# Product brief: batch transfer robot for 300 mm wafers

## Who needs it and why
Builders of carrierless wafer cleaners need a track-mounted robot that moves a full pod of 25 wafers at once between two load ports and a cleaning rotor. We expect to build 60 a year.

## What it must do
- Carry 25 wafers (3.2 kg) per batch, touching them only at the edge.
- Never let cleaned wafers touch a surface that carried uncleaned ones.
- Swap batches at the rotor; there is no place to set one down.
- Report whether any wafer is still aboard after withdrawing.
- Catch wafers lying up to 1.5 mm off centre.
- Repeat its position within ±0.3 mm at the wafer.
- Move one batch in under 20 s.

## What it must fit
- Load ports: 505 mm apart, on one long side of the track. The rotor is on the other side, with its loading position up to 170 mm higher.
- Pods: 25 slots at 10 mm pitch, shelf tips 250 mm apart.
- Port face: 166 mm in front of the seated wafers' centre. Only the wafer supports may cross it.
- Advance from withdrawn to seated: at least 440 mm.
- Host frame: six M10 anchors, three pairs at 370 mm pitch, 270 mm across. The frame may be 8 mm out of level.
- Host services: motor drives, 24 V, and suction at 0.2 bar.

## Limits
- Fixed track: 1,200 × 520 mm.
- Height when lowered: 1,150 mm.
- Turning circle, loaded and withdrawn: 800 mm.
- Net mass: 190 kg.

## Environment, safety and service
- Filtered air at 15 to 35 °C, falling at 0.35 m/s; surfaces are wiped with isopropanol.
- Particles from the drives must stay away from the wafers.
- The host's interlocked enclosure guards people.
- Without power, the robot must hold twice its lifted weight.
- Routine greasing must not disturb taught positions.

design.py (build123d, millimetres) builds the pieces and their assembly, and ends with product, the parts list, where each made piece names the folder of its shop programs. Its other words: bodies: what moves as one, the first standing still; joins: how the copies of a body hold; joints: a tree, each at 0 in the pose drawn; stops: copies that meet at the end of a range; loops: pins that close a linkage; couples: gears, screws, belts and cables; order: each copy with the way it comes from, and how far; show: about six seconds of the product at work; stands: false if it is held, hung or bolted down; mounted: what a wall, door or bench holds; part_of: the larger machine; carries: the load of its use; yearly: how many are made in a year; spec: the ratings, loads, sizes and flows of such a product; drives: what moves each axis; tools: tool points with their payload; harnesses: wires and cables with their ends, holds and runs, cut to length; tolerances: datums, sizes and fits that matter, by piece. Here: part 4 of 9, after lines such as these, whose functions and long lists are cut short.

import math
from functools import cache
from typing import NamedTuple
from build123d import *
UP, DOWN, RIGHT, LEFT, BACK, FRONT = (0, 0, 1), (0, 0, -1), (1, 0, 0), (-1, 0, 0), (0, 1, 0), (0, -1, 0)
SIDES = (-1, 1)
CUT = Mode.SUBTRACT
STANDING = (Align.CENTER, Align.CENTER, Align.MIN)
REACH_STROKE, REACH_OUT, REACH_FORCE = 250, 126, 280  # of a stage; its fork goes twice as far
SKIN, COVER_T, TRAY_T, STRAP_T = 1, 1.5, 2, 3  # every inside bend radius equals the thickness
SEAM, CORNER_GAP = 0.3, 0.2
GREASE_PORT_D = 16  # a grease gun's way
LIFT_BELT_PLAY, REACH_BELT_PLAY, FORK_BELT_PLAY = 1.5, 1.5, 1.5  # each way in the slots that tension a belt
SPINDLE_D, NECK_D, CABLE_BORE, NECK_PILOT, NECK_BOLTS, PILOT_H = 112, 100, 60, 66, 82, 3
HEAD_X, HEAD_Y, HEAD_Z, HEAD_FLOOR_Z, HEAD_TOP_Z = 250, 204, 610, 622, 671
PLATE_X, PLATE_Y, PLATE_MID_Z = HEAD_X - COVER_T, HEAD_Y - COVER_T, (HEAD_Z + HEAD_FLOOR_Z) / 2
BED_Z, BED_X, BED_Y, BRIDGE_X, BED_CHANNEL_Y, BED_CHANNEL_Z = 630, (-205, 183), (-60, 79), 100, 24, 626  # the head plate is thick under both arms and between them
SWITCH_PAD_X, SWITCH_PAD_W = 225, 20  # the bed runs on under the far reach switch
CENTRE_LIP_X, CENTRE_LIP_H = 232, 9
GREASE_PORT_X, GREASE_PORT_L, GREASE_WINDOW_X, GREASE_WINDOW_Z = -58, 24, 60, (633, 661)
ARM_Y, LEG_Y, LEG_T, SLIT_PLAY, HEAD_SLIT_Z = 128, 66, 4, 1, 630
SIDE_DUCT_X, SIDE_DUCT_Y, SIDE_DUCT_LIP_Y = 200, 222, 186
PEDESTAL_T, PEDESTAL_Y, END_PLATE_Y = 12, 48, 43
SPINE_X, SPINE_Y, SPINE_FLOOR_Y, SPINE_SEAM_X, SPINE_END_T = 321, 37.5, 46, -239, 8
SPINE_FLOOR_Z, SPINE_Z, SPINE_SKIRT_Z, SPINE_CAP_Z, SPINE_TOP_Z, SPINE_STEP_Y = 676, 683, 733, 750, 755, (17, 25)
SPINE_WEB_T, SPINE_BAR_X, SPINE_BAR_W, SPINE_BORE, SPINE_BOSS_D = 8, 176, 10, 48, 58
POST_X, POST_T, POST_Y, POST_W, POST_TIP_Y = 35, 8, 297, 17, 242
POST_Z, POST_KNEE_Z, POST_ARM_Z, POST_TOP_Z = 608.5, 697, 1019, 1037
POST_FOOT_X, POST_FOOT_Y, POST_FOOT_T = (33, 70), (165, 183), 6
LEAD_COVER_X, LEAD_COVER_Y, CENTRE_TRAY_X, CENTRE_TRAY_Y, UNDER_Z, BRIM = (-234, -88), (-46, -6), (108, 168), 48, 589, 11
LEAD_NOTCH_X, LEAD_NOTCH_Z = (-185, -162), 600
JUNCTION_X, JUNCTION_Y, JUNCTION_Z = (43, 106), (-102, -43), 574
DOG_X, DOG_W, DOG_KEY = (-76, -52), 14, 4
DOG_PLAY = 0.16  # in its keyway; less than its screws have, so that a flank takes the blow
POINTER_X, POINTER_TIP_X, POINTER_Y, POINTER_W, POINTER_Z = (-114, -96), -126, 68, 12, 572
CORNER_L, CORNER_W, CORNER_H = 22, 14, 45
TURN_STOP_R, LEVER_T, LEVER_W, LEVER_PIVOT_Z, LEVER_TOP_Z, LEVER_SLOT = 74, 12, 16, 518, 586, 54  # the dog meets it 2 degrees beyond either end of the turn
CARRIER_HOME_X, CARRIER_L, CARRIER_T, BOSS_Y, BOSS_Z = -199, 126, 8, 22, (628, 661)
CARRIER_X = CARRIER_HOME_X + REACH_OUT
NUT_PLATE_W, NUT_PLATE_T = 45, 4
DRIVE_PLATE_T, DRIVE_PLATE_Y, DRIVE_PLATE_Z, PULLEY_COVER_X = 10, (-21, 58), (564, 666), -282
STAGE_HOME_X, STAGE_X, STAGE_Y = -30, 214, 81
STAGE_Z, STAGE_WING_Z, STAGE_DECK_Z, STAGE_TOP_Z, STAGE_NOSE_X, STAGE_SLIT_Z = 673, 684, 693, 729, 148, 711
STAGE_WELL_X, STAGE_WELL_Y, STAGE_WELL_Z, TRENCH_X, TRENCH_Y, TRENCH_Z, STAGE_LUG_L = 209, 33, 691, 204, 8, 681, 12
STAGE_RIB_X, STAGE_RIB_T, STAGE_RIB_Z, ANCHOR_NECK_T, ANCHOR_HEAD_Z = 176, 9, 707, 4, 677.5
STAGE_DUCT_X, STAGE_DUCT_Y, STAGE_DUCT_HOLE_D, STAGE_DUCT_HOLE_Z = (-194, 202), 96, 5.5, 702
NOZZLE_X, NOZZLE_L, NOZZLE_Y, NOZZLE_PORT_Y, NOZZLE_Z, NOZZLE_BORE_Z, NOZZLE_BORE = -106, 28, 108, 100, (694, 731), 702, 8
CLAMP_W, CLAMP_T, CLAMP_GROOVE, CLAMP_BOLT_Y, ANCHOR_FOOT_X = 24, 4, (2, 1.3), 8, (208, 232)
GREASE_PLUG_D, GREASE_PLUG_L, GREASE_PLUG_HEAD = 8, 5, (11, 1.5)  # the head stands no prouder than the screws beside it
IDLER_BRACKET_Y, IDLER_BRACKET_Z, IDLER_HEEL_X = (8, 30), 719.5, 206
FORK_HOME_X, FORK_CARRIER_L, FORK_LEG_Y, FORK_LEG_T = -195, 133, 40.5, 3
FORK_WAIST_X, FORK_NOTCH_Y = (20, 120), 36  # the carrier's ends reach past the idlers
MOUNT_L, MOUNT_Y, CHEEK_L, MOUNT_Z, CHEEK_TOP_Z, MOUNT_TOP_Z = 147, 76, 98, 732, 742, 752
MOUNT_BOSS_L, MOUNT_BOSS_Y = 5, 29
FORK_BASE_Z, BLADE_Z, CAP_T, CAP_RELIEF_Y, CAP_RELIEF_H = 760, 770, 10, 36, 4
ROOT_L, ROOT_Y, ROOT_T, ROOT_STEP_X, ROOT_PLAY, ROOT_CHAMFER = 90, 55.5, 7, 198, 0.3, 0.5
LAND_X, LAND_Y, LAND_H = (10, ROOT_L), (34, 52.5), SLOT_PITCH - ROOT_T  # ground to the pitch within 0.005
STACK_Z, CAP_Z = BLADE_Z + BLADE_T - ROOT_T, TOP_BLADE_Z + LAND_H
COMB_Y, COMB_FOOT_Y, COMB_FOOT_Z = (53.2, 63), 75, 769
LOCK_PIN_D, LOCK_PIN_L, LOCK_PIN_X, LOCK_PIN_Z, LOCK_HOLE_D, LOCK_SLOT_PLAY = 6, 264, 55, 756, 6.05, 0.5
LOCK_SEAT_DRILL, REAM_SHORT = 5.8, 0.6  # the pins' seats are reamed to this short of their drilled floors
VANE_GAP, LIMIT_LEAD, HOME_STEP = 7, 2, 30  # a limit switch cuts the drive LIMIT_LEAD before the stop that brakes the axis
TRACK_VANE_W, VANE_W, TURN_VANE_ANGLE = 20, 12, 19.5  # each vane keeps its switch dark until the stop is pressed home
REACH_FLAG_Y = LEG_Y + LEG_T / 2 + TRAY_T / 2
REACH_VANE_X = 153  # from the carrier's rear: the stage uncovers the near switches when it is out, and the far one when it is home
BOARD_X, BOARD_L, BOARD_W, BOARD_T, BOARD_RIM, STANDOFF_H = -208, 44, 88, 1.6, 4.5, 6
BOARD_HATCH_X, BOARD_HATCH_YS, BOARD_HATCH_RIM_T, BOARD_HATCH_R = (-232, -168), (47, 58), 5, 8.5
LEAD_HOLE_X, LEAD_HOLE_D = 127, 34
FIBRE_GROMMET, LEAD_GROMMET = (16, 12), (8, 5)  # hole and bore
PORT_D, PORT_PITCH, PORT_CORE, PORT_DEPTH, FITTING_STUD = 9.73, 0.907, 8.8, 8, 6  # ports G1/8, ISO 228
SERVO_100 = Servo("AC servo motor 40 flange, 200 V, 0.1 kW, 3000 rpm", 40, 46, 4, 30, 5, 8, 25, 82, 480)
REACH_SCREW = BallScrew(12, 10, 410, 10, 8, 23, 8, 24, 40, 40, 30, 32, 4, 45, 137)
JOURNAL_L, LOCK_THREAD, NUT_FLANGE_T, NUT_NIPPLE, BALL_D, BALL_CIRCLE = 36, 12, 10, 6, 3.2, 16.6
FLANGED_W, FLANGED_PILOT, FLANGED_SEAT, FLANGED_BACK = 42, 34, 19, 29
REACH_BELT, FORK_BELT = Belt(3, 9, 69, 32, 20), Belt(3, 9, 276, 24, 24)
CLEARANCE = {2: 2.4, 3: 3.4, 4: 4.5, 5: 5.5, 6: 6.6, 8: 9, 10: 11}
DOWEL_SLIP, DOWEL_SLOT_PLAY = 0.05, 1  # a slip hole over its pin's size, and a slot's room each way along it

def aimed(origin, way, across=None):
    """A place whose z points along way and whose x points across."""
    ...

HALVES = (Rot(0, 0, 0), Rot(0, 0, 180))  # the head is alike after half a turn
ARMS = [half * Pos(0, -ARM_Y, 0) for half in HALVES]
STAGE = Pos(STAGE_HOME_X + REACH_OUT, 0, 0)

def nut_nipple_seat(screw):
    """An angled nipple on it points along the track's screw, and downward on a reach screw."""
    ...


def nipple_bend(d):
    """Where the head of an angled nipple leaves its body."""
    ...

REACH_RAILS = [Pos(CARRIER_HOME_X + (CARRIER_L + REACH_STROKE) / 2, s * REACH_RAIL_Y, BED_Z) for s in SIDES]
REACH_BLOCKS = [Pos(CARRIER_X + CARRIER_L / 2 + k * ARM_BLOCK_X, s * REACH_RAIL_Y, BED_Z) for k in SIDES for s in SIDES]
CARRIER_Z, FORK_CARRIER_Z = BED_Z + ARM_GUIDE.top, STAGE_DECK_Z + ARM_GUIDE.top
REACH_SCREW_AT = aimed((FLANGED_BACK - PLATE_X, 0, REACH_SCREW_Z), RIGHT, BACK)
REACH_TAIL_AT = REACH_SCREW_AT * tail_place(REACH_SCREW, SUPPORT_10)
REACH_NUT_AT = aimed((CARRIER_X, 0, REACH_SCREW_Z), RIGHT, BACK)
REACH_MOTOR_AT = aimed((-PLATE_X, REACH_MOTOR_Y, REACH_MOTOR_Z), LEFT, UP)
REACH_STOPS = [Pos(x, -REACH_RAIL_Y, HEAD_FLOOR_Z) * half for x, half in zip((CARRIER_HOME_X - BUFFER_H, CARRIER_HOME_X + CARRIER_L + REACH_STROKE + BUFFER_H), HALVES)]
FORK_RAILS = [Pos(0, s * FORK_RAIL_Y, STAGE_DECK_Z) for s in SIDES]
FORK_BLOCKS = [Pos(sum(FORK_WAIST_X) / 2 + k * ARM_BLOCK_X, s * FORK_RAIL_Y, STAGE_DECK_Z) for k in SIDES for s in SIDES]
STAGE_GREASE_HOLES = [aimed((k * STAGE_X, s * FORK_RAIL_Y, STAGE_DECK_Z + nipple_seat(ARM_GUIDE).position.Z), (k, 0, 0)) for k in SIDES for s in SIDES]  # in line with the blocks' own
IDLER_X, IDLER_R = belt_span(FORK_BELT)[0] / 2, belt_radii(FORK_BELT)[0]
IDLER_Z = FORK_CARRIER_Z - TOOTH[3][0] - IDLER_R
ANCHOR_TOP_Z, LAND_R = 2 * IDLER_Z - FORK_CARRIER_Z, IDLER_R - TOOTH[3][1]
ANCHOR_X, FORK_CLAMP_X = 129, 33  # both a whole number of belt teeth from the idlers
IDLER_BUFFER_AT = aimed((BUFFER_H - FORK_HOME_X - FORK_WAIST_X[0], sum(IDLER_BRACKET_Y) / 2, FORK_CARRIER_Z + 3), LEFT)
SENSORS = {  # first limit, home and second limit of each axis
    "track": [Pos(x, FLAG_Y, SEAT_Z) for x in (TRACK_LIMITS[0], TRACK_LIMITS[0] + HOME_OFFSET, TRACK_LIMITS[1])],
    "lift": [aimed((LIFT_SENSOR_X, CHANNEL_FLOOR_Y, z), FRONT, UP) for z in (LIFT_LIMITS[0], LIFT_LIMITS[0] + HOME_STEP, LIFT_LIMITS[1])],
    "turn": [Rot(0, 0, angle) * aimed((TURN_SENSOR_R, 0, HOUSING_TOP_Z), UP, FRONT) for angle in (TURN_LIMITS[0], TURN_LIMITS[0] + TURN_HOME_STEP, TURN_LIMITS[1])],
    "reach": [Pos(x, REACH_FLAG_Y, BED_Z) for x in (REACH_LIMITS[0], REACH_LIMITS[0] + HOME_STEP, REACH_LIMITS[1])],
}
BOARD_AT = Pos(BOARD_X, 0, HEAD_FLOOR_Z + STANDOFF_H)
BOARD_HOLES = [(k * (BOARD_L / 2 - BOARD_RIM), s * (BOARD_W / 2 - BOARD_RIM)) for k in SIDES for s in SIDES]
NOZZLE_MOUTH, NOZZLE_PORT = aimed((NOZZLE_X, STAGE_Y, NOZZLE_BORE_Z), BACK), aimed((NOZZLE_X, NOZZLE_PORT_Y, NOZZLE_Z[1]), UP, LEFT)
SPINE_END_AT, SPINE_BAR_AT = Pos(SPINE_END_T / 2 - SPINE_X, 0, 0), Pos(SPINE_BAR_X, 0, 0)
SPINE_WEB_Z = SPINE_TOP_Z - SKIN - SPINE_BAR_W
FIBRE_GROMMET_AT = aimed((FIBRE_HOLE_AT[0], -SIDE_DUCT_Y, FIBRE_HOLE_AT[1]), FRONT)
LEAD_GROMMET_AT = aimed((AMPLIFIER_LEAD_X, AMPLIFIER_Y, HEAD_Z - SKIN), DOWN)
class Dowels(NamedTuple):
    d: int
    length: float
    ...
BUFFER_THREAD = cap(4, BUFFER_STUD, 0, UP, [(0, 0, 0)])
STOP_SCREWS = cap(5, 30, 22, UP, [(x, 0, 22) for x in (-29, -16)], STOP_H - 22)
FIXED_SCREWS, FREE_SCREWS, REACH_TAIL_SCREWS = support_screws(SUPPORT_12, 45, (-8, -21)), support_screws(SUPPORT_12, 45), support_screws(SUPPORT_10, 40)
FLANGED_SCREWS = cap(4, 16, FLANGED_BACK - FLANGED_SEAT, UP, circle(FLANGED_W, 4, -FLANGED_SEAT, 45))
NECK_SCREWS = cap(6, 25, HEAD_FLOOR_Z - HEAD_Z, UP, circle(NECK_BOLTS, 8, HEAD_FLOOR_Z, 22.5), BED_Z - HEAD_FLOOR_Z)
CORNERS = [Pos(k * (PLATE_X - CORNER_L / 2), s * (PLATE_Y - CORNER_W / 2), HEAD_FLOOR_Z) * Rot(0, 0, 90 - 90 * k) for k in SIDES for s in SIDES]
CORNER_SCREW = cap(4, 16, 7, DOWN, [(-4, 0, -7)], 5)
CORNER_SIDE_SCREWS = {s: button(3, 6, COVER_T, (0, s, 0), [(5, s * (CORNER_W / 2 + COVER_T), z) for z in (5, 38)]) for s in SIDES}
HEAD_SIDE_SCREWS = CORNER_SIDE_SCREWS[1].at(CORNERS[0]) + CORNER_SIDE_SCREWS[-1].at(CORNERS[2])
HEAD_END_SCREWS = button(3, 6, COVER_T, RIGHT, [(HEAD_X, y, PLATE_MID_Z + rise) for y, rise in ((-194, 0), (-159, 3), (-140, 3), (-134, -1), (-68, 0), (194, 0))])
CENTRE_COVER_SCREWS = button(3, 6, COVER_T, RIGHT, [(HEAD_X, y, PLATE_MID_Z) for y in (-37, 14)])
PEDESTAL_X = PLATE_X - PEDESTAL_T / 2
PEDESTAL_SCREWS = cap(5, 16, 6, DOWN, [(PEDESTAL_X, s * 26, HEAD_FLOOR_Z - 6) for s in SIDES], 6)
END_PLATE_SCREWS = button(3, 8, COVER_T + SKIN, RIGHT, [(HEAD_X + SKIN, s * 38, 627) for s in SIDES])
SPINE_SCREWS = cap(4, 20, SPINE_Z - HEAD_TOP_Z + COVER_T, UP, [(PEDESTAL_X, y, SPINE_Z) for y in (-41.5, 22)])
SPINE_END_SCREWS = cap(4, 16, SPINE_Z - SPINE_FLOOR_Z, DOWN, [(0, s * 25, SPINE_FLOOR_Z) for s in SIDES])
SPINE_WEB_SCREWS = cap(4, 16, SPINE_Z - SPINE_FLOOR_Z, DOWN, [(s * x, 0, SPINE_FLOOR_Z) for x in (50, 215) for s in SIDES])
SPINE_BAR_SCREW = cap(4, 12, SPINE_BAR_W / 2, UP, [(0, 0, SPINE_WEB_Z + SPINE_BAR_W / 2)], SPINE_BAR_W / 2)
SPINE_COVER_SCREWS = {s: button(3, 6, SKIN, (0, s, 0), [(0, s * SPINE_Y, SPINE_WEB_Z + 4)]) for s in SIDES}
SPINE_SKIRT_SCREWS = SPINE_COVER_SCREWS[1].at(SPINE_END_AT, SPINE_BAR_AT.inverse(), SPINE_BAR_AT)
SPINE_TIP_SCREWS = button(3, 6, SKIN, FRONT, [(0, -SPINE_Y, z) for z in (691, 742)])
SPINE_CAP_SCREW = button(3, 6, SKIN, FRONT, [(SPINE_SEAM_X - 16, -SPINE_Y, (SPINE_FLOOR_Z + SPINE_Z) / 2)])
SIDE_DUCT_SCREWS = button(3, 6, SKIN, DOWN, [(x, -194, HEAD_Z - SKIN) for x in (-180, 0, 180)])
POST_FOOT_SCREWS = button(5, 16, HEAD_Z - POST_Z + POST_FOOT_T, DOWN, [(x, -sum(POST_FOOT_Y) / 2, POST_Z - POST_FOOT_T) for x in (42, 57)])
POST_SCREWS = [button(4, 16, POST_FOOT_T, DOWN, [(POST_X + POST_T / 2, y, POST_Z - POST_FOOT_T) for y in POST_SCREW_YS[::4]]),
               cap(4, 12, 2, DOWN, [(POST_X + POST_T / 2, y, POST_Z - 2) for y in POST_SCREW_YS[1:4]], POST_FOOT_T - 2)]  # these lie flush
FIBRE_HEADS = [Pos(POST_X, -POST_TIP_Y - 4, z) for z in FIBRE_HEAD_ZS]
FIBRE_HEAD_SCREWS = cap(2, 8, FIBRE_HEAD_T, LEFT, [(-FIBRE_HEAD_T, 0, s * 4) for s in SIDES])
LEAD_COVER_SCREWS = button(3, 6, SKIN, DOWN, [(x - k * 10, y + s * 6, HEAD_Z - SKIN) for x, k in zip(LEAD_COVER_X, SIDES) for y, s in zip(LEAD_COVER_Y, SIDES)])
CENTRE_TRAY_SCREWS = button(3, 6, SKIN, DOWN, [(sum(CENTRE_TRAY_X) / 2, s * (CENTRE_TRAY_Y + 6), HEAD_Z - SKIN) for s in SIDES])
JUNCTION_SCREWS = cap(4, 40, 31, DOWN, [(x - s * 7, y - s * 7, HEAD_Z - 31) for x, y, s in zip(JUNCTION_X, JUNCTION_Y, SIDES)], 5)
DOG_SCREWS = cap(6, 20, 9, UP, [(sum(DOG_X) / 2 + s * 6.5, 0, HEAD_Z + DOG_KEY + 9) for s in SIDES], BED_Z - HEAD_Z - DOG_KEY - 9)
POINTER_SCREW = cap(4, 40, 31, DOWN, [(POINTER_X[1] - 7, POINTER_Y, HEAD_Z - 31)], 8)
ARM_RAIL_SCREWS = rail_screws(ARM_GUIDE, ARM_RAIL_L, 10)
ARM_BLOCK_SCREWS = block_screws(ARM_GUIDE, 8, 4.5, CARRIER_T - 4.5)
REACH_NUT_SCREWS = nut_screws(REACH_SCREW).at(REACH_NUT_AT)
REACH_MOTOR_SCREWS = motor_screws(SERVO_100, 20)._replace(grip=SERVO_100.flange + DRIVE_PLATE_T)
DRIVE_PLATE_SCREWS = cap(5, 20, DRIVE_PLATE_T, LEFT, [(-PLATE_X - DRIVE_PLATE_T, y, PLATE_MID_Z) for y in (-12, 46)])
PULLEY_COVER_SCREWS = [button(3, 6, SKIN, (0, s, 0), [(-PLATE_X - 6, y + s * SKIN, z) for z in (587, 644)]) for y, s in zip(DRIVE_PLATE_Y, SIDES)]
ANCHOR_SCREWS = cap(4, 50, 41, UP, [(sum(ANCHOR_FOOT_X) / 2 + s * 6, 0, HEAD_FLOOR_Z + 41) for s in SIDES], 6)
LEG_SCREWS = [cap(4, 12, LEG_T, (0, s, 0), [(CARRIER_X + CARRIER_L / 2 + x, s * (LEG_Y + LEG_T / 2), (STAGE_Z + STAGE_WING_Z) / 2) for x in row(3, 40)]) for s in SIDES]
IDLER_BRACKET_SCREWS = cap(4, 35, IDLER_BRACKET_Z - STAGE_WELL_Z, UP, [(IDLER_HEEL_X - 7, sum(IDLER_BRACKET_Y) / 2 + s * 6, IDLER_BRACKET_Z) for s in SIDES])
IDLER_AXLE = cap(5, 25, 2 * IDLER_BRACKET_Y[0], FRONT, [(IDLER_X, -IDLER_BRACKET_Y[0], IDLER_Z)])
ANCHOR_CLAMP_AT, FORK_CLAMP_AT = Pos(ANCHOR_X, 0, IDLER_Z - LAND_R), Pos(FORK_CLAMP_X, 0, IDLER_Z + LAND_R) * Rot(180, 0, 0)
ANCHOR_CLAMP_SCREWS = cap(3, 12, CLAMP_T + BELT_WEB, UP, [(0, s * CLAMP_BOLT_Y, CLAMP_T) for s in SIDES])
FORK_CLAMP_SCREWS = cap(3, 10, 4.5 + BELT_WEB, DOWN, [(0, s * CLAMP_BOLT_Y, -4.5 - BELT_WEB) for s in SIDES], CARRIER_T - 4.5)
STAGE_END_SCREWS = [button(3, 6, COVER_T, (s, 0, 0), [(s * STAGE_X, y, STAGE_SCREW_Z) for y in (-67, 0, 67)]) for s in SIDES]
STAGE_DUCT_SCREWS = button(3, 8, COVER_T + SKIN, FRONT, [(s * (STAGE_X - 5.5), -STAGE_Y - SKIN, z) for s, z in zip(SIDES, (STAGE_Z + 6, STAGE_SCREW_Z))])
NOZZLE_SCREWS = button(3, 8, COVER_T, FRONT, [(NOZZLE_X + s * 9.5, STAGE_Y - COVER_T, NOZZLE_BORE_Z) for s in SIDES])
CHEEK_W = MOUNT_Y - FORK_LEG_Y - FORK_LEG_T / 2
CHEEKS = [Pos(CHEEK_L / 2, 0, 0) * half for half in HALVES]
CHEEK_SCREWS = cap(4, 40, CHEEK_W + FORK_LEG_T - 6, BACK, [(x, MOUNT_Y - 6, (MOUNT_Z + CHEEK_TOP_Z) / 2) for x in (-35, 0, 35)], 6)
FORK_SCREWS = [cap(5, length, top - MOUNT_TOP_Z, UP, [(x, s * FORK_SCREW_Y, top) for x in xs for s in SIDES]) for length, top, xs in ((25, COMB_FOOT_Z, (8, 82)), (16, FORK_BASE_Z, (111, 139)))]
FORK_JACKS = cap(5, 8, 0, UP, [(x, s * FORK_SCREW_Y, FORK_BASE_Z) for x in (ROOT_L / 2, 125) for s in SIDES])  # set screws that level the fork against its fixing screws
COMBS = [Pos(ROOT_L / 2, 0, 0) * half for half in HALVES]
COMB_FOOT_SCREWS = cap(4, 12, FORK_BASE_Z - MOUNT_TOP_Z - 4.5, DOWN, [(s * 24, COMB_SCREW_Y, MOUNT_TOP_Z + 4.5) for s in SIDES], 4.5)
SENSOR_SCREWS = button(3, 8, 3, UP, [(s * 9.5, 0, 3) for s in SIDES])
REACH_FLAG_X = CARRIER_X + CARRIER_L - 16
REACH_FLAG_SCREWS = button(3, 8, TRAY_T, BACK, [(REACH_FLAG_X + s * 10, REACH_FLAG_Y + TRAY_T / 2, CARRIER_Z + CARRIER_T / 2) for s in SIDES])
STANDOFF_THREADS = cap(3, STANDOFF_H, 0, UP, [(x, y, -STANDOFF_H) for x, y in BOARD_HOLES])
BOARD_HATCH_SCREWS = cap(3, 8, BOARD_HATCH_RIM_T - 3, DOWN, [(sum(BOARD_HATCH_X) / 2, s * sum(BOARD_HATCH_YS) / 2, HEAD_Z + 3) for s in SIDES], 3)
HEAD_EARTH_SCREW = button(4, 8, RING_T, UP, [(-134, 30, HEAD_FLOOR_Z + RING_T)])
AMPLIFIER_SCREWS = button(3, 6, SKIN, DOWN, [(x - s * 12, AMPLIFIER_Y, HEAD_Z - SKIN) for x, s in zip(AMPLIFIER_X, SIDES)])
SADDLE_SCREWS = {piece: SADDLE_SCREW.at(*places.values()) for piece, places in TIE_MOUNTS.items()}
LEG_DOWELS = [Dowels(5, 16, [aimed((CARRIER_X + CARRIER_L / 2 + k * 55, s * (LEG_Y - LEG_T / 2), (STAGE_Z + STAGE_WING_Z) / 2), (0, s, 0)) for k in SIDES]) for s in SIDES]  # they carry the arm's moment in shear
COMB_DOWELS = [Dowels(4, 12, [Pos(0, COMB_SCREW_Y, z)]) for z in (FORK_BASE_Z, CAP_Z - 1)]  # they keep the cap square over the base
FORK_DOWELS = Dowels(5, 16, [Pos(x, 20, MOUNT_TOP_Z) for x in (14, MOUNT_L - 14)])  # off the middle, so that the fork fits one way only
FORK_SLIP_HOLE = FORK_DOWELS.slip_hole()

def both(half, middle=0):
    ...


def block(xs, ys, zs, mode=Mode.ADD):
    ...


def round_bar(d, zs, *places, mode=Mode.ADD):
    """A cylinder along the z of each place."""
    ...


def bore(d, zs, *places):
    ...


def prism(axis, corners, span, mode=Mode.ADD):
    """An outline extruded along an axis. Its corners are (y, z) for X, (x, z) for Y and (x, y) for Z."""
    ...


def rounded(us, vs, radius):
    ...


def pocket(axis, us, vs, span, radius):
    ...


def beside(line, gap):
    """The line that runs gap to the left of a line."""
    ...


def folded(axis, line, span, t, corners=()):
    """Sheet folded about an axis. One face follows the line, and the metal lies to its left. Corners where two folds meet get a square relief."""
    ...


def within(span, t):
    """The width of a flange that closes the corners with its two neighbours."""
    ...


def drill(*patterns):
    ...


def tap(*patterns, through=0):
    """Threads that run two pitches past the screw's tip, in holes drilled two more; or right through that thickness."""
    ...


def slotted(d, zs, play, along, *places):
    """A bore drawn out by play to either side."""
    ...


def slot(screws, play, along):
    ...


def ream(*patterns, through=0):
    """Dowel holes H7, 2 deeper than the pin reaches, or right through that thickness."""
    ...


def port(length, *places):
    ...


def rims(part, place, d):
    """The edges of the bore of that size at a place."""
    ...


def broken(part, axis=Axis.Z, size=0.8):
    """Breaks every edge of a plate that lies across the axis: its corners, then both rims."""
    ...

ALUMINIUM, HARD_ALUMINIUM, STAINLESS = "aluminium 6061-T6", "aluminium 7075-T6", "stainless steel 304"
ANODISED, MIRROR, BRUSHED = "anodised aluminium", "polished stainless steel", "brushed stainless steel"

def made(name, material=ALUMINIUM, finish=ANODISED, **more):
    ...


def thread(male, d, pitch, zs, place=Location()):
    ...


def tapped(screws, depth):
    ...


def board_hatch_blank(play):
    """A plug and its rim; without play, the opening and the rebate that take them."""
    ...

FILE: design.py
@made("Head plate")
def make_head_plate():
    zs, opening, (outer, inner) = (HEAD_Z, HEAD_FLOOR_Z), board_hatch_blank(0), (y - ARM_Y for y in BED_Y)
    bed = [(-BRIDGE_X, inner, 10), (BED_X[0], inner, 2), (BED_X[0], outer, 2), (BED_X[1], outer, 2), (BED_X[1], inner - SWITCH_PAD_W, 10),
           (SWITCH_PAD_X, inner - SWITCH_PAD_W, 2), (SWITCH_PAD_X, inner, 2), (BRIDGE_X, inner, 10)]
    nipple = REACH_NUT_AT * nut_nipple_seat(REACH_SCREW) * nipple_bend(NUT_NIPPLE)
    with BuildPart() as part:
        block(both(PLATE_X), both(PLATE_Y), zs)
        prism("Z", bed + [(-x, -y, r) for x, y, r in bed], (HEAD_FLOOR_Z, BED_Z))
        for s in SIDES:  # a channel for each ball nut
            block(both(PLATE_X), both(BED_CHANNEL_Y, s * ARM_Y), (BED_CHANNEL_Z, BED_Z), CUT)
        bore(NECK_PILOT, (HEAD_Z, BED_Z))
        chamfer(rims(part, Location(), NECK_PILOT).sort_by(Axis.Z)[-1], 1.5)
        for x, y, _ in ((arm * Pos(GREASE_PORT_X, nipple.position.Y)).position for arm in ARMS):  # each nut is greased from below
            pocket("Z", both(GREASE_PORT_L / 2, x), both(GREASE_PORT_D / 2, y), (HEAD_Z, BED_Z), 3.5)
        pocket("Z", (DOG_X[0] - 4, DOG_X[1] + 4), both((DOG_W + DOG_PLAY) / 2), (HEAD_Z, HEAD_Z + DOG_KEY), 3.5)  # keys the turn dog
        with Locations(*HALVES):
            add(opening, mode=CUT)
        tap(BOARD_HATCH_SCREWS.at(*HALVES), through=BED_Z - HEAD_Z - BOARD_HATCH_RIM_T)
        for at in [Pos(s * LEAD_HOLE_X, 0) for s in SIDES]:  # the leads of motors and amplifiers come up here
            bore(LEAD_HOLE_D, zs, at)
            chamfer(rims(part, at, LEAD_HOLE_D), 2)
        drill(NECK_SCREWS, DOG_SCREWS, CORNER_SCREW.at(*CORNERS), PEDESTAL_SCREWS.at(*HALVES))
        tap(*[screws.at(*ARMS) for screws in (REACH_TAIL_SCREWS.at(REACH_TAIL_AT), STOP_SCREWS.at(*REACH_STOPS), ANCHOR_SCREWS)], HEAD_EARTH_SCREW, through=HEAD_FLOOR_Z - HEAD_Z)
        tap(*[screws.at(*ARMS) for screws in (ARM_RAIL_SCREWS.at(*REACH_RAILS), DRIVE_PLATE_SCREWS, LEAD_COVER_SCREWS, SENSOR_SCREWS.at(*SENSORS["reach"]))])
        tap(*[screws.at(*HALVES) for screws in (HEAD_END_SCREWS, CENTRE_COVER_SCREWS, SIDE_DUCT_SCREWS, CENTRE_TRAY_SCREWS, POST_FOOT_SCREWS)], JUNCTION_SCREWS, POINTER_SCREW, SADDLE_SCREWS["Head plate"])
    return part.part


HEAD_SLIT_YS, HEAD_SLIT_W, STAGE_SLIT_W = [s * ARM_Y + k * LEG_Y for s in SIDES for k in SIDES], LEG_T + 2 * SLIT_PLAY, FORK_LEG_T + 2 * SLIT_PLAY


def slit_cover(half_x, half_y, low, top, slit_ys, slit_w, slit_z):
    """A lid with four skirts; its slits run its whole length and down into the end skirts."""
    corners = [(x, y, top) for x in both(half_x) for y in both(half_y)]
    folded("X", [(half_y, low), (half_y, top), (-half_y, top), (-half_y, low)], within(both(half_x), COVER_T), COVER_T, corners)
    folded("Y", [(half_x, low), (half_x, top), (-half_x, top), (-half_x, low)], within(both(half_y), COVER_T), COVER_T, corners)
    for y in slit_ys:
        pocket("X", both(slit_w / 2, y), (slit_z, top + slit_w), both(half_x), slit_w / 2 - 0.5)


def head_cover(ys):
    """The strip between these limits of the head's lid, which is parted at its two inner slits."""
    with BuildPart() as part:
        slit_cover(HEAD_X, HEAD_Y, HEAD_Z, HEAD_TOP_Z, HEAD_SLIT_YS, HEAD_SLIT_W, HEAD_SLIT_Z)
        block(both(HEAD_X), ys, (HEAD_Z, HEAD_TOP_Z), Mode.INTERSECT)
        block((COVER_T - PLATE_X, -HEAD_X), [y + k * 0.5 - ARM_Y for y, k in zip(DRIVE_PLATE_Y, SIDES)], (HEAD_Z, HEAD_TOP_Z), CUT)  # for the drive plate
        pocket("Z", both(CLAMP_W / 2 + 1, ANCHOR_X), both(CLAMP_W / 2 + 1, -ARM_Y), (HEAD_FLOOR_Z, HEAD_TOP_Z), 1)  # for the belt anchor
        pocket("Y", both(GREASE_WINDOW_X), GREASE_WINDOW_Z, (-HEAD_Y, -PLATE_Y), 5)  # behind the side duct, to grease the blocks
        drill(HEAD_SIDE_SCREWS, *[screws.at(*HALVES) for screws in (HEAD_END_SCREWS, CENTRE_COVER_SCREWS, END_PLATE_SCREWS, SPINE_SCREWS)])
    return part.part


@made("Head cover", STAINLESS, MIRROR)
def make_head_cover():
    return head_cover((-HEAD_Y, LEG_Y - ARM_Y - SEAM))


@made("Head centre cover", STAINLESS, MIRROR)
def make_head_centre_cover():
    """One half of the middle strip. It draws out lengthwise under stages and spine, and uncovers the reach switches and the ties of the twisting leads."""
    strip, edge, low = head_cover(both(ARM_Y - LEG_Y)), ARM_Y - LEG_Y - HEAD_SLIT_W / 2, HEAD_TOP_Z - CENTRE_LIP_H
    with BuildPart() as part:
        add(strip)
        block((-HEAD_X, CENTRE_LIP_X), both(HEAD_Y), (HEAD_Z, HEAD_TOP_Z), CUT)
        reliefs = [(CENTRE_LIP_X, y, HEAD_TOP_Z) for y in both(edge)]
        folded("X", [(edge, low), (edge, HEAD_TOP_Z), (-edge, HEAD_TOP_Z), (-edge, low)], (SEAM / 2, CENTRE_LIP_X), COVER_T, reliefs)  # lips stiffen it
        bore(SPINE_BORE, (low, HEAD_TOP_Z))  # the hoses' way into the spine
    return part.part


@made("Corner post")
def make_corner_post():
    with BuildPart() as part:
        Box(CORNER_L, CORNER_W, CORNER_H, align=STANDING)
        tap(CORNER_SCREW)
        tap(CORNER_SIDE_SCREWS[1], through=CORNER_W)
    return part.part


@made("Pedestal")
def make_pedestal():
    with BuildPart() as part:
        block(both(PEDESTAL_T / 2, PEDESTAL_X), both(PEDESTAL_Y), (HEAD_FLOOR_Z, HEAD_TOP_Z - COVER_T))
        chamfer(part.edges().filter_by(Axis.Y).group_by(Axis.Z)[-1], COVER_T)
        tap(PEDESTAL_SCREWS, SPINE_SCREWS, END_PLATE_SCREWS)
    return part.part


@made("Head end plate", STAINLESS, MIRROR)
def make_head_end_plate():
    with BuildPart() as part:
        prism("X", rounded(both(END_PLATE_Y), (HEAD_FLOOR_Z, HEAD_TOP_Z - 1), 1.5), (HEAD_X, HEAD_X + SKIN))
        drill(END_PLATE_SCREWS)
    return part.part


@made("Head side duct", STAINLESS, MIRROR)
def make_head_side_duct():
    rim, low, top = -HEAD_Y - SEAM, HEAD_Z - SKIN, HEAD_TOP_Z - 1
    corners = [(x, -SIDE_DUCT_Y, z) for x in both(SIDE_DUCT_X) for z in (low, top)]
    with BuildPart() as part:
        folded("X", [(rim, top), (-SIDE_DUCT_Y, top), (-SIDE_DUCT_Y, low), (-SIDE_DUCT_LIP_Y, low)], within(both(SIDE_DUCT_X), SKIN), SKIN, corners)
        folded("Z", [(-SIDE_DUCT_X, rim), (-SIDE_DUCT_X, -SIDE_DUCT_Y), (SIDE_DUCT_X, -SIDE_DUCT_Y), (SIDE_DUCT_X, rim)], within((low, top), SKIN), SKIN, corners)
        bore(FIBRE_GROMMET[0], (-SKIN, 0), FIBRE_GROMMET_AT)  # for the post's fibres
        bore(LEAD_GROMMET[0], (-SKIN, 0), LEAD_GROMMET_AT)  # for the amplifier's lead
        drill(SIDE_DUCT_SCREWS, AMPLIFIER_SCREWS)
    return part.part


def under_cover(xs, ys, screws):
    (near, far), brim = ys, HEAD_Z - SKIN
    with BuildPart() as part:
        folded("X", [(near - BRIM, brim), (near, brim), (near, UNDER_Z), (far, UNDER_Z), (far, brim), (far + BRIM, brim)], xs, SKIN)
        drill(screws)
    return part.part


@made("Lead cover", STAINLESS, MIRROR)
def make_lead_cover():
    channel = under_cover(LEAD_COVER_X, LEAD_COVER_Y, LEAD_COVER_SCREWS)
    with BuildPart() as part:
        add(channel)
        block(LEAD_NOTCH_X, both(BRIM, LEAD_COVER_Y[0]), (LEAD_NOTCH_Z, HEAD_Z), CUT)
    return part.part


@made("Centre tray", STAINLESS, MIRROR)
def make_centre_tray():
    return under_cover(CENTRE_TRAY_X, both(CENTRE_TRAY_Y), CENTRE_TRAY_SCREWS)


@made("Junction box")
def make_junction_box():  # spare, for the leads of optional sensors
    with BuildPart() as part:
        block(JUNCTION_X, JUNCTION_Y, (JUNCTION_Z, HEAD_Z))
        broken(part)
        bore(2 * TURN_STOP_R + LEVER_T + 6, (JUNCTION_Z, HEAD_Z))  # passes the turn's stop
        bore(36, (JUNCTION_Z + 4, HEAD_Z), Pos(sum(JUNCTION_X) / 2, sum(JUNCTION_Y) / 2))
        drill(JUNCTION_SCREWS)
    return part.part


@made("Junction board", "FR4", "green plastic")
def make_junction_board():  # fuses and shares out an arm's 24 V, and gathers its four signals
    with BuildPart() as part:
        prism("Z", rounded(both(BOARD_L / 2), both(BOARD_W / 2), 2), (0, BOARD_T))
        bore(3.2, (0, BOARD_T), *[Pos(x, y) for x, y in BOARD_HOLES])
    return part.part


@made("Board hatch")
def make_board_hatch():  # the junction board comes down on it, with the arms and the head's cover in place
    blank = board_hatch_blank(SEAM)
    with BuildPart() as part:
        add(blank)
        drill(BOARD_HATCH_SCREWS)
        tap(STANDOFF_THREADS.at(BOARD_AT))
    return part.part


@made("Turn dog", STAINLESS, "stainless steel")
def make_turn_dog():
    with BuildPart() as part:
        block(DOG_X, both(DOG_W / 2), (JUNCTION_Z, HEAD_Z + DOG_KEY))
        broken(part, Axis.Y)
        tap(DOG_SCREWS)
    return part.part


@made("Turn pointer")
def make_turn_pointer():
    throat, back = POINTER_X
    side = [(POINTER_TIP_X, POINTER_Z), (back, POINTER_Z), (back, HEAD_Z), (throat, HEAD_Z), (throat, UNDER_Z, 4), (POINTER_TIP_X, JUNCTION_Z)]  # the cutter's radius in its throat
    with BuildPart() as part:
        prism("Y", side, both(POINTER_W / 2, POINTER_Y))
        drill(POINTER_SCREW)
    return part.part


@made("Spine floor")
def make_spine_floor():
    """With web and cover it makes a channel beside each stage, in which that stage's exhaust hose rolls."""
    zs = (HEAD_TOP_Z, SPINE_Z)
    with BuildPart() as part:
        block(both(SPINE_X), both(SPINE_FLOOR_Y), (SPINE_FLOOR_Z, SPINE_Z))
        for s in SIDES:  # a foot on each pedestal
            block(both(PEDESTAL_T / 2 + 2, s * (PEDESTAL_X - 2)), both(SPINE_FLOOR_Y), zs)
        for s in SIDES:  # a rebate for each cap
            pocket("Z", (s * (SPINE_SEAM_X + 7), -s * (SPINE_X + 20)), (s * (SKIN - SPINE_Y), -s * (SPINE_FLOOR_Y + 20)), zs, 6.5)
        round_bar(SPINE_BOSS_D, zs)
        bore(SPINE_BORE, zs)
        drill(SPINE_SCREWS.at(*HALVES), SPINE_END_SCREWS.at(SPINE_END_AT).at(*HALVES), SPINE_WEB_SCREWS)
        tap(SPINE_CAP_SCREW.at(*HALVES))
    return part.part


@made("Spine web")
def make_spine_web():
    with BuildPart() as part:
        block(both(SPINE_X - SPINE_END_T - SEAM), both(SPINE_WEB_T / 2), (SPINE_Z, SPINE_WEB_Z))
        tap(SPINE_WEB_SCREWS, SPINE_BAR_SCREW.at(SPINE_BAR_AT).at(*HALVES))
        tap(SADDLE_SCREWS["Spine web"], through=SPINE_WEB_T)
    return part.part


@made("Spine bar")
def make_spine_bar():  # lies across the web and takes the cover's screws
    with BuildPart() as part:
        block(both(SPINE_BAR_W / 2), both(SPINE_Y - SKIN), (SPINE_WEB_Z, SPINE_TOP_Z - SKIN))
        fillet(part.edges().filter_by(Axis.X).group_by(Axis.Z)[-1], 2 * SKIN)
        drill(SPINE_BAR_SCREW)
        tap(*SPINE_COVER_SCREWS.values())
    return part.part


SPINE_STEP = [(-SPINE_STEP_Y[0], SPINE_TOP_Z), (-SPINE_STEP_Y[1], SPINE_CAP_Z), (-SPINE_Y, SPINE_CAP_Z)]


@made("Spine end")
def make_spine_end():
    foot, *crown, toe = beside([(SPINE_Y, SPINE_Z), (SPINE_Y, SPINE_TOP_Z), *SPINE_STEP, (-SPINE_Y, SPINE_Z)], SKIN)
    with BuildPart() as part:
        prism("X", [foot, *[(y, z - CORNER_GAP, radius) for (y, z), radius in zip(crown, (2, 2, 6.5, 2))], toe], both(SPINE_END_T / 2))
        tap(SPINE_END_SCREWS, SPINE_TIP_SCREWS, SPINE_COVER_SCREWS[1])
    return part.part


@made("Spine cover", STAINLESS, MIRROR)
def make_spine_cover():
    with BuildPart() as part:
        folded("X", [(SPINE_Y, SPINE_SKIRT_Z), (SPINE_Y, SPINE_TOP_Z), (-SPINE_Y, SPINE_TOP_Z), (-SPINE_Y, SPINE_SKIRT_Z)], both(SPINE_X), SKIN)
        for s in SIDES:  # the caps close these corners
            block((s * (SPINE_SEAM_X + SEAM), -s * SPINE_X), (s * (SKIN - SPINE_STEP_Y[0]), -s * SPINE_Y), (SPINE_SKIRT_Z, SPINE_TOP_Z), CUT)
        drill(SPINE_SKIRT_SCREWS.at(*HALVES))
    return part.part


@made("Spine cap", STAINLESS, MIRROR)
def make_spine_cap():
    """Closes a channel behind its stage's travel."""
    with BuildPart() as part:
        folded("X", [*SPINE_STEP, (-SPINE_Y, SPINE_FLOOR_Z)], (-SPINE_X, SPINE_SEAM_X - SEAM), SKIN)
        drill(SPINE_TIP_SCREWS.at(SPINE_END_AT), SPINE_CAP_SCREW)
    return part.part


@made("Sensor post", HARD_ALUMINIUM)
def make_sensor_post():
    """It springs back from a push of 100 N at its top."""
    inner = POST_W - POST_Y
    with BuildPart() as part:
        prism("X", [(-POST_Y, POST_Z), (-POST_TIP_Y, POST_Z), (-POST_TIP_Y, POST_KNEE_Z, 2), (inner, POST_KNEE_Z, 4), (inner, POST_ARM_Z, 4), (-POST_TIP_Y, POST_ARM_Z, 2),
                    (-POST_TIP_Y, POST_TOP_Z, 2), (-POST_Y, POST_TOP_Z, 2)], (POST_X, POST_X + POST_T))
        tap(*POST_SCREWS)
        tap(FIBRE_HEAD_SCREWS.at(*FIBRE_HEADS), SADDLE_SCREWS["Sensor post"], through=POST_T)
    return part.part


@made("Post foot", HARD_ALUMINIUM)
def make_post_foot():
    (root, pad), tip, low = POST_FOOT_Y, -POST_Y - 2, POST_Z - POST_FOOT_T
    with BuildPart() as part:
        prism("X", [(tip, low), (-root, low), (-root, HEAD_Z), (-pad, HEAD_Z), (-pad, POST_Z), (tip, POST_Z)], POST_FOOT_X)
        drill(POST_FOOT_SCREWS, *POST_SCREWS)
    return part.part


# ================================================================ arm
@made("Drive plate")
def make_drive_plate():
    with BuildPart() as part:
        prism("X", rounded(DRIVE_PLATE_Y, DRIVE_PLATE_Z, 2), (-PLATE_X - DRIVE_PLATE_T, -PLATE_X))
        slotted(SERVO_100.spigot + 0.2, (0, DRIVE_PLATE_T), REACH_BELT_PLAY, UP, REACH_MOTOR_AT)  # the motor slides to tension the belt
        slot(REACH_MOTOR_SCREWS.at(REACH_MOTOR_AT), REACH_BELT_PLAY, UP)
        bore(22, (-FLANGED_BACK - DRIVE_PLATE_T, 0), REACH_SCREW_AT)
        drill(DRIVE_PLATE_SCREWS)
        tap(FLANGED_SCREWS.at(REACH_SCREW_AT), through=DRIVE_PLATE_T)
        tap(*PULLEY_COVER_SCREWS)
    return part.part


@made("Motor nut plate", STAINLESS, BRUSHED)
def make_motor_nut_plate():
    zs = (DRIVE_PLATE_T, DRIVE_PLATE_T + NUT_PLATE_T)
    with BuildPart() as part:
        prism("Z", rounded(both(NUT_PLATE_W / 2), both(NUT_PLATE_W / 2), 6), zs)
        bore(SERVO_100.spigot, zs)
        tap(REACH_MOTOR_SCREWS, through=NUT_PLATE_T)
    return part.part


@made("Reach flag", STAINLESS, BRUSHED)
def make_reach_flag():
    heel, (near, far), tip, low, top = REACH_FLAG_X - 15, both(VANE_W / 2, CARRIER_X + REACH_VANE_X), BED_Z + VANE_GAP, CARRIER_Z - 1, CARRIER_Z + CARRIER_T + 1
    with BuildPart() as part:
        prism("Y", [(heel, low, 2), (near, low, 1), (near, tip), (far, tip), (far, top, 2), (heel, top, 2)], both(TRAY_T / 2, REACH_FLAG_Y))
        drill(REACH_FLAG_SCREWS)
    return part.part


@made("Pulley cover", STAINLESS, MIRROR)
def make_pulley_cover():
    rim = -HEAD_X - SEAM
    ys, zs = ((low - SKIN, high + SKIN) for low, high in (DRIVE_PLATE_Y, DRIVE_PLATE_Z))
    corners = [(PULLEY_COVER_X, y, z) for y in ys for z in zs]
    with BuildPart() as part:
        folded("Z", [(rim, ys[1]), (PULLEY_COVER_X, ys[1]), (PULLEY_COVER_X, ys[0]), (rim, ys[0])], within(zs, SKIN), SKIN, corners)
        folded("Y", [(rim, zs[1]), (PULLEY_COVER_X, zs[1]), (PULLEY_COVER_X, zs[0]), (rim, zs[0])], within(ys, SKIN), SKIN, corners)
        drill(*PULLEY_COVER_SCREWS)
    return part.part


@made("Reach carrier")
def make_reach_carrier():
    (inner, outer), deck = both(LEG_T / 2, LEG_Y), CARRIER_Z + CARRIER_T
    half = [(BOSS_Y, BOSS_Z[0]), (BOSS_Y, CARRIER_Z), (outer, CARRIER_Z), (outer, STAGE_WING_Z), (inner, STAGE_WING_Z), (inner, deck), (BOSS_Y, deck), (BOSS_Y, BOSS_Z[1])]
    with BuildPart() as part:
        prism("X", half + [(-y, z) for y, z in half[::-1]], (CARRIER_X, CARRIER_X + CARRIER_L))
        bore(REACH_SCREW.nut_d, (0, REACH_SCREW.nut_l - NUT_FLANGE_T + 2), REACH_NUT_AT)
        bore(REACH_SCREW.d + 4, (0, CARRIER_L), REACH_NUT_AT)
        drill(ARM_BLOCK_SCREWS.at(*REACH_BLOCKS), *LEG_SCREWS)
        tap(REACH_NUT_SCREWS, REACH_FLAG_SCREWS)
        ream(*LEG_DOWELS)
    return part.part


@made("Belt anchor")
def make_belt_anchor():  # holds the doubling belt's lower run still against the head
    (near, far), (heel, toe), under, over = both(CLAMP_W / 2, ANCHOR_X), ANCHOR_FOOT_X, BOSS_Z[1] + 1, HEAD_TOP_Z - COVER_T - 0.5
    with BuildPart() as part:
        prism("Y", [(heel, HEAD_FLOOR_Z), (toe, HEAD_FLOOR_Z), (toe, over), (far, over), (far, ANCHOR_TOP_Z), (near, ANCHOR_TOP_Z), (near, under), (heel, under)], both(CLAMP_W / 2))
        for s in SIDES:  # a thin neck passes the slit in the stage's floor
            block((near, far), (s * ANCHOR_NECK_T / 2, s * CLAMP_W), (over, ANCHOR_HEAD_Z), CUT)
        drill(ANCHOR_SCREWS)
        tap(ANCHOR_CLAMP_SCREWS.at(ANCHOR_CLAMP_AT), through=ANCHOR_TOP_Z - ANCHOR_HEAD_Z)
    return part.part


def belt_clamp():
    Box(CLAMP_W, CLAMP_W, CLAMP_T, align=STANDING)
    with GridLocations(FORK_BELT.pitch, 1, CLAMP_W // FORK_BELT.pitch, 1):  # grooves for the belt's teeth
        Box(CLAMP_GROOVE[0], CLAMP_W, CLAMP_GROOVE[1], align=STANDING, mode=CUT)


@made("Anchor clamp", STAINLESS, "stainless steel")
def make_anchor_clamp():
    with BuildPart() as part:
        belt_clamp()
        drill(ANCHOR_CLAMP_SCREWS)
    return part.part


@made("Fork clamp", STAINLESS, "stainless steel")
def make_fork_clamp():
    with BuildPart() as part:
        belt_clamp()
        tap(FORK_CLAMP_SCREWS, through=CLAMP_T)
    return part.part

@made("Stage plate")
def make_stage_plate():
    keel, wing, anchor = LEG_Y - LEG_T / 2, STAGE_Y - COVER_T, ANCHOR_X - STAGE_HOME_X
    run = (anchor - REACH_STROKE - CLAMP_W / 2 - 8, anchor + CLAMP_W / 2 + 8)
    rear, lug = COVER_T - STAGE_X, STAGE_LUG_L - STAGE_X
    half = [(keel, STAGE_Z), (keel, STAGE_WING_Z), (wing, STAGE_WING_Z), (wing, STAGE_DECK_Z)]
    with BuildPart() as part:
        prism("X", half + [(-y, z) for y, z in half[::-1]], both(STAGE_X - COVER_T))
        prism("Z", [(rear, 0), (rear, -wing), (lug, -wing), (lug, -keel, 8.5), (0, -keel), (0, 0)], (STAGE_Z, STAGE_WING_Z))  # a lug for the side duct's rear screw
        for s in SIDES:  # ribs
            block(both(STAGE_RIB_X), (s * STAGE_WELL_Y, s * (STAGE_WELL_Y + STAGE_RIB_T)), (STAGE_DECK_Z, STAGE_RIB_Z))
        pocket("Z", both(STAGE_WELL_X), both(STAGE_WELL_Y), (STAGE_WELL_Z, STAGE_DECK_Z), 5)  # the idlers' well
        pocket("Z", both(TRENCH_X), both(TRENCH_Y), (TRENCH_Z, STAGE_WELL_Z), 4.5)  # for the belt's lower run
        block((STAGE_NOSE_X, STAGE_X), both(STAGE_Y), (STAGE_Z, STAGE_WING_Z), CUT)
        pocket("Z", run, both(CLAMP_W / 2 + SLIT_PLAY), (ANCHOR_HEAD_Z - SLIT_PLAY, STAGE_WELL_Z), 4.5)  # the anchor's head enters under the nose and runs in here
        pocket("Z", run, both(ANCHOR_NECK_T / 2 + SLIT_PLAY), (STAGE_Z, STAGE_WELL_Z), 2.5)
        tap(IDLER_BRACKET_SCREWS.at(*HALVES))
        tap(ARM_RAIL_SCREWS.at(*FORK_RAILS), STAGE_DUCT_SCREWS, *STAGE_END_SCREWS, *[screws.at(STAGE.inverse()) for screws in LEG_SCREWS])
        ream(*[dowels.at(STAGE.inverse()) for dowels in LEG_DOWELS])
    return part.part


@made("Idler bracket")
def make_idler_bracket():
    toe, face, heel, step = IDLER_X - 8, IDLER_BUFFER_AT.position.X, IDLER_HEEL_X, IDLER_Z + 7
    with BuildPart() as part:
        prism("Y", [(toe, STAGE_WELL_Z), (heel, STAGE_WELL_Z), (heel, IDLER_BRACKET_Z), (face, IDLER_BRACKET_Z), (face, step), (toe, step)], IDLER_BRACKET_Y)
        slot(IDLER_BRACKET_SCREWS, FORK_BELT_PLAY, RIGHT)  # it slides to tension the belt
        tap(IDLER_AXLE, BUFFER_THREAD.at(IDLER_BUFFER_AT))
    return part.part


@made("Stage cover", STAINLESS, BRUSHED)
def make_stage_cover():
    with BuildPart() as part:
        slit_cover(STAGE_X, STAGE_Y, STAGE_Z, STAGE_TOP_Z, both(FORK_LEG_Y), STAGE_SLIT_W, STAGE_SLIT_Z)
        block((STAGE_NOSE_X, STAGE_X), both(STAGE_Y), (STAGE_Z, STAGE_WING_Z), CUT)
        bore(NOZZLE_BORE, (-COVER_T, 0), NOZZLE_MOUTH)
        bore(GREASE_PLUG_D, (-COVER_T, 0), *STAGE_GREASE_HOLES)  # to grease the fork's blocks at either end of their travel
        drill(STAGE_DUCT_SCREWS, NOZZLE_SCREWS, *STAGE_END_SCREWS)
    return part.part


@made("Stage nozzle", threads=[thread(False, PORT_D, PORT_PITCH, (0, -PORT_DEPTH), NOZZLE_PORT)])
def make_stage_nozzle():  # draws the air from round the fork's guides and belt, so that clean air enters the slits
    with BuildPart() as part:
        block(both(NOZZLE_L / 2, NOZZLE_X), (STAGE_Y, NOZZLE_Y), NOZZLE_Z)
        broken(part, Axis.Y)
        port(NOZZLE_Z[1] - NOZZLE_BORE_Z + NOZZLE_BORE / 2 + 0.5, NOZZLE_PORT)
        bore(NOZZLE_BORE, (0, NOZZLE_PORT_Y - STAGE_Y), NOZZLE_MOUTH)
        tap(NOZZLE_SCREWS)
    return part.part


@made("Stage side duct", STAINLESS, MIRROR)
def make_stage_side_duct():
    (rear, front), brim, top = STAGE_DUCT_X, -STAGE_Y - SKIN, STAGE_TOP_Z - 1
    corners = [(x, -STAGE_DUCT_Y, top) for x in STAGE_DUCT_X]
    with BuildPart() as part:
        folded("Z", [(-STAGE_X, brim), (rear, brim), (rear, -STAGE_DUCT_Y), (front, -STAGE_DUCT_Y), (front, brim), (STAGE_X, brim)], (STAGE_Z, top - SKIN - CORNER_GAP), SKIN, corners)
        folded("X", [(-STAGE_Y - SEAM, top), (-STAGE_DUCT_Y, top), (-STAGE_DUCT_Y, STAGE_Z)], within(STAGE_DUCT_X, SKIN), SKIN, corners)
        block((STAGE_NOSE_X, STAGE_X), (-STAGE_DUCT_Y, 0), (STAGE_Z, STAGE_WING_Z), CUT)
        bore(STAGE_DUCT_HOLE_D, both(STAGE_X), aimed((0, (brim - STAGE_DUCT_Y) / 2 + SKIN / 2, STAGE_DUCT_HOLE_Z), RIGHT))  # a sight hole through both ends
        drill(STAGE_DUCT_SCREWS)
    return part.part


@made("Fork carrier")
def make_fork_carrier():
    with BuildPart() as part:
        block((0, FORK_CARRIER_L), both(STAGE_Y - COVER_T - 2), (FORK_CARRIER_Z, FORK_CARRIER_Z + CARRIER_T))
        for x, s in zip(FORK_WAIST_X, SIDES):
            pocket("Z", (x, x + s * FORK_CARRIER_L), both(FORK_NOTCH_Y), (FORK_CARRIER_Z, FORK_CARRIER_Z + CARRIER_T), 8.5)
        for s in SIDES:
            block((0, CHEEK_L), both(FORK_LEG_T / 2, s * FORK_LEG_Y), (FORK_CARRIER_Z, CHEEK_TOP_Z))
        drill(ARM_BLOCK_SCREWS.at(*FORK_BLOCKS), FORK_CLAMP_SCREWS.at(FORK_CLAMP_AT), CHEEK_SCREWS.at(*CHEEKS))
    return part.part


@made("Fork mount")
def make_fork_mount():
    half = [(MOUNT_L, MOUNT_Y), (0, MOUNT_Y), (0, MOUNT_BOSS_Y + MOUNT_BOSS_L, 8.5), (-MOUNT_BOSS_L, MOUNT_BOSS_Y)]  # a chamfered boss stands on its rear face
    with BuildPart() as part:
        prism("Z", half + [(x, -y, *rest) for x, y, *rest in half[::-1]], (MOUNT_Z, MOUNT_TOP_Z))
        for s in SIDES:  # rebates for the carrier's legs and the cheeks
            pocket("Z", (-10, CHEEK_L + 6), (s * (FORK_LEG_Y - FORK_LEG_T / 2), s * (MOUNT_Y + 10)), (MOUNT_Z, CHEEK_TOP_Z), 5)
        tap(*FORK_SCREWS, through=MOUNT_TOP_Z - MOUNT_Z)
        tap(CHEEK_SCREWS.at(*CHEEKS))
        ream(FORK_DOWELS)
    return part.part


@made("Mount cheek")
def make_mount_cheek():
    with BuildPart() as part:
        block(both(CHEEK_L / 2), (MOUNT_Y - CHEEK_W, MOUNT_Y), (MOUNT_Z, CHEEK_TOP_Z))
        drill(CHEEK_SCREWS)
    return part.part


# ================================================================ fork
# Each blade lies on the two lands of the one below: these set the pitch, and the cap clamps the whole stack on the base.
# One pin in a ground hole and one in a slot locate the blades. The combs' grooves only guide them in from the front, the lowest first;
# they come out the same way, so that only the empty frame of 2 kg is ever lifted.
LOCK_PINS = [Pos(LOCK_PIN_X, s * sum(LAND_Y) / 2) for s in SIDES]
LOCK_PIN_SEATS = Dowels(LOCK_PIN_D, LOCK_PIN_L, LOCK_PINS)


@made("Fork base", threads=tapped(FORK_JACKS, FORK_JACKS.length))
def make_fork_base():
    with BuildPart() as part:
        prism("Z", rounded((0, MOUNT_L), both(MOUNT_Y), 2), (MOUNT_TOP_Z, FORK_BASE_Z))
        block((0, ROOT_L), both(COMB_Y[0]), (FORK_BASE_Z, STACK_Z))
        bore(LOCK_SEAT_DRILL, (LOCK_PIN_Z, STACK_Z), *LOCK_PINS)
        bore(LOCK_PIN_D, (LOCK_PIN_Z + REAM_SHORT, STACK_Z), *LOCK_PINS)
        bore(CLEARANCE[5], (MOUNT_TOP_Z - COMB_FOOT_Z, 0), *[at for screws in FORK_SCREWS for at in screws.places])
        drill(COMB_FOOT_SCREWS.at(*COMBS))
        tap(FORK_JACKS, through=FORK_JACKS.length)
        ream(COMB_DOWELS[0].at(*COMBS))
        ream(FORK_SLIP_HOLE, through=STACK_Z - MOUNT_TOP_Z)
        slotted(FORK_SLIP_HOLE.d, (0, FORK_BASE_Z - MOUNT_TOP_Z), DOWEL_SLOT_PLAY, RIGHT, FORK_DOWELS.places[1])
    return part.part
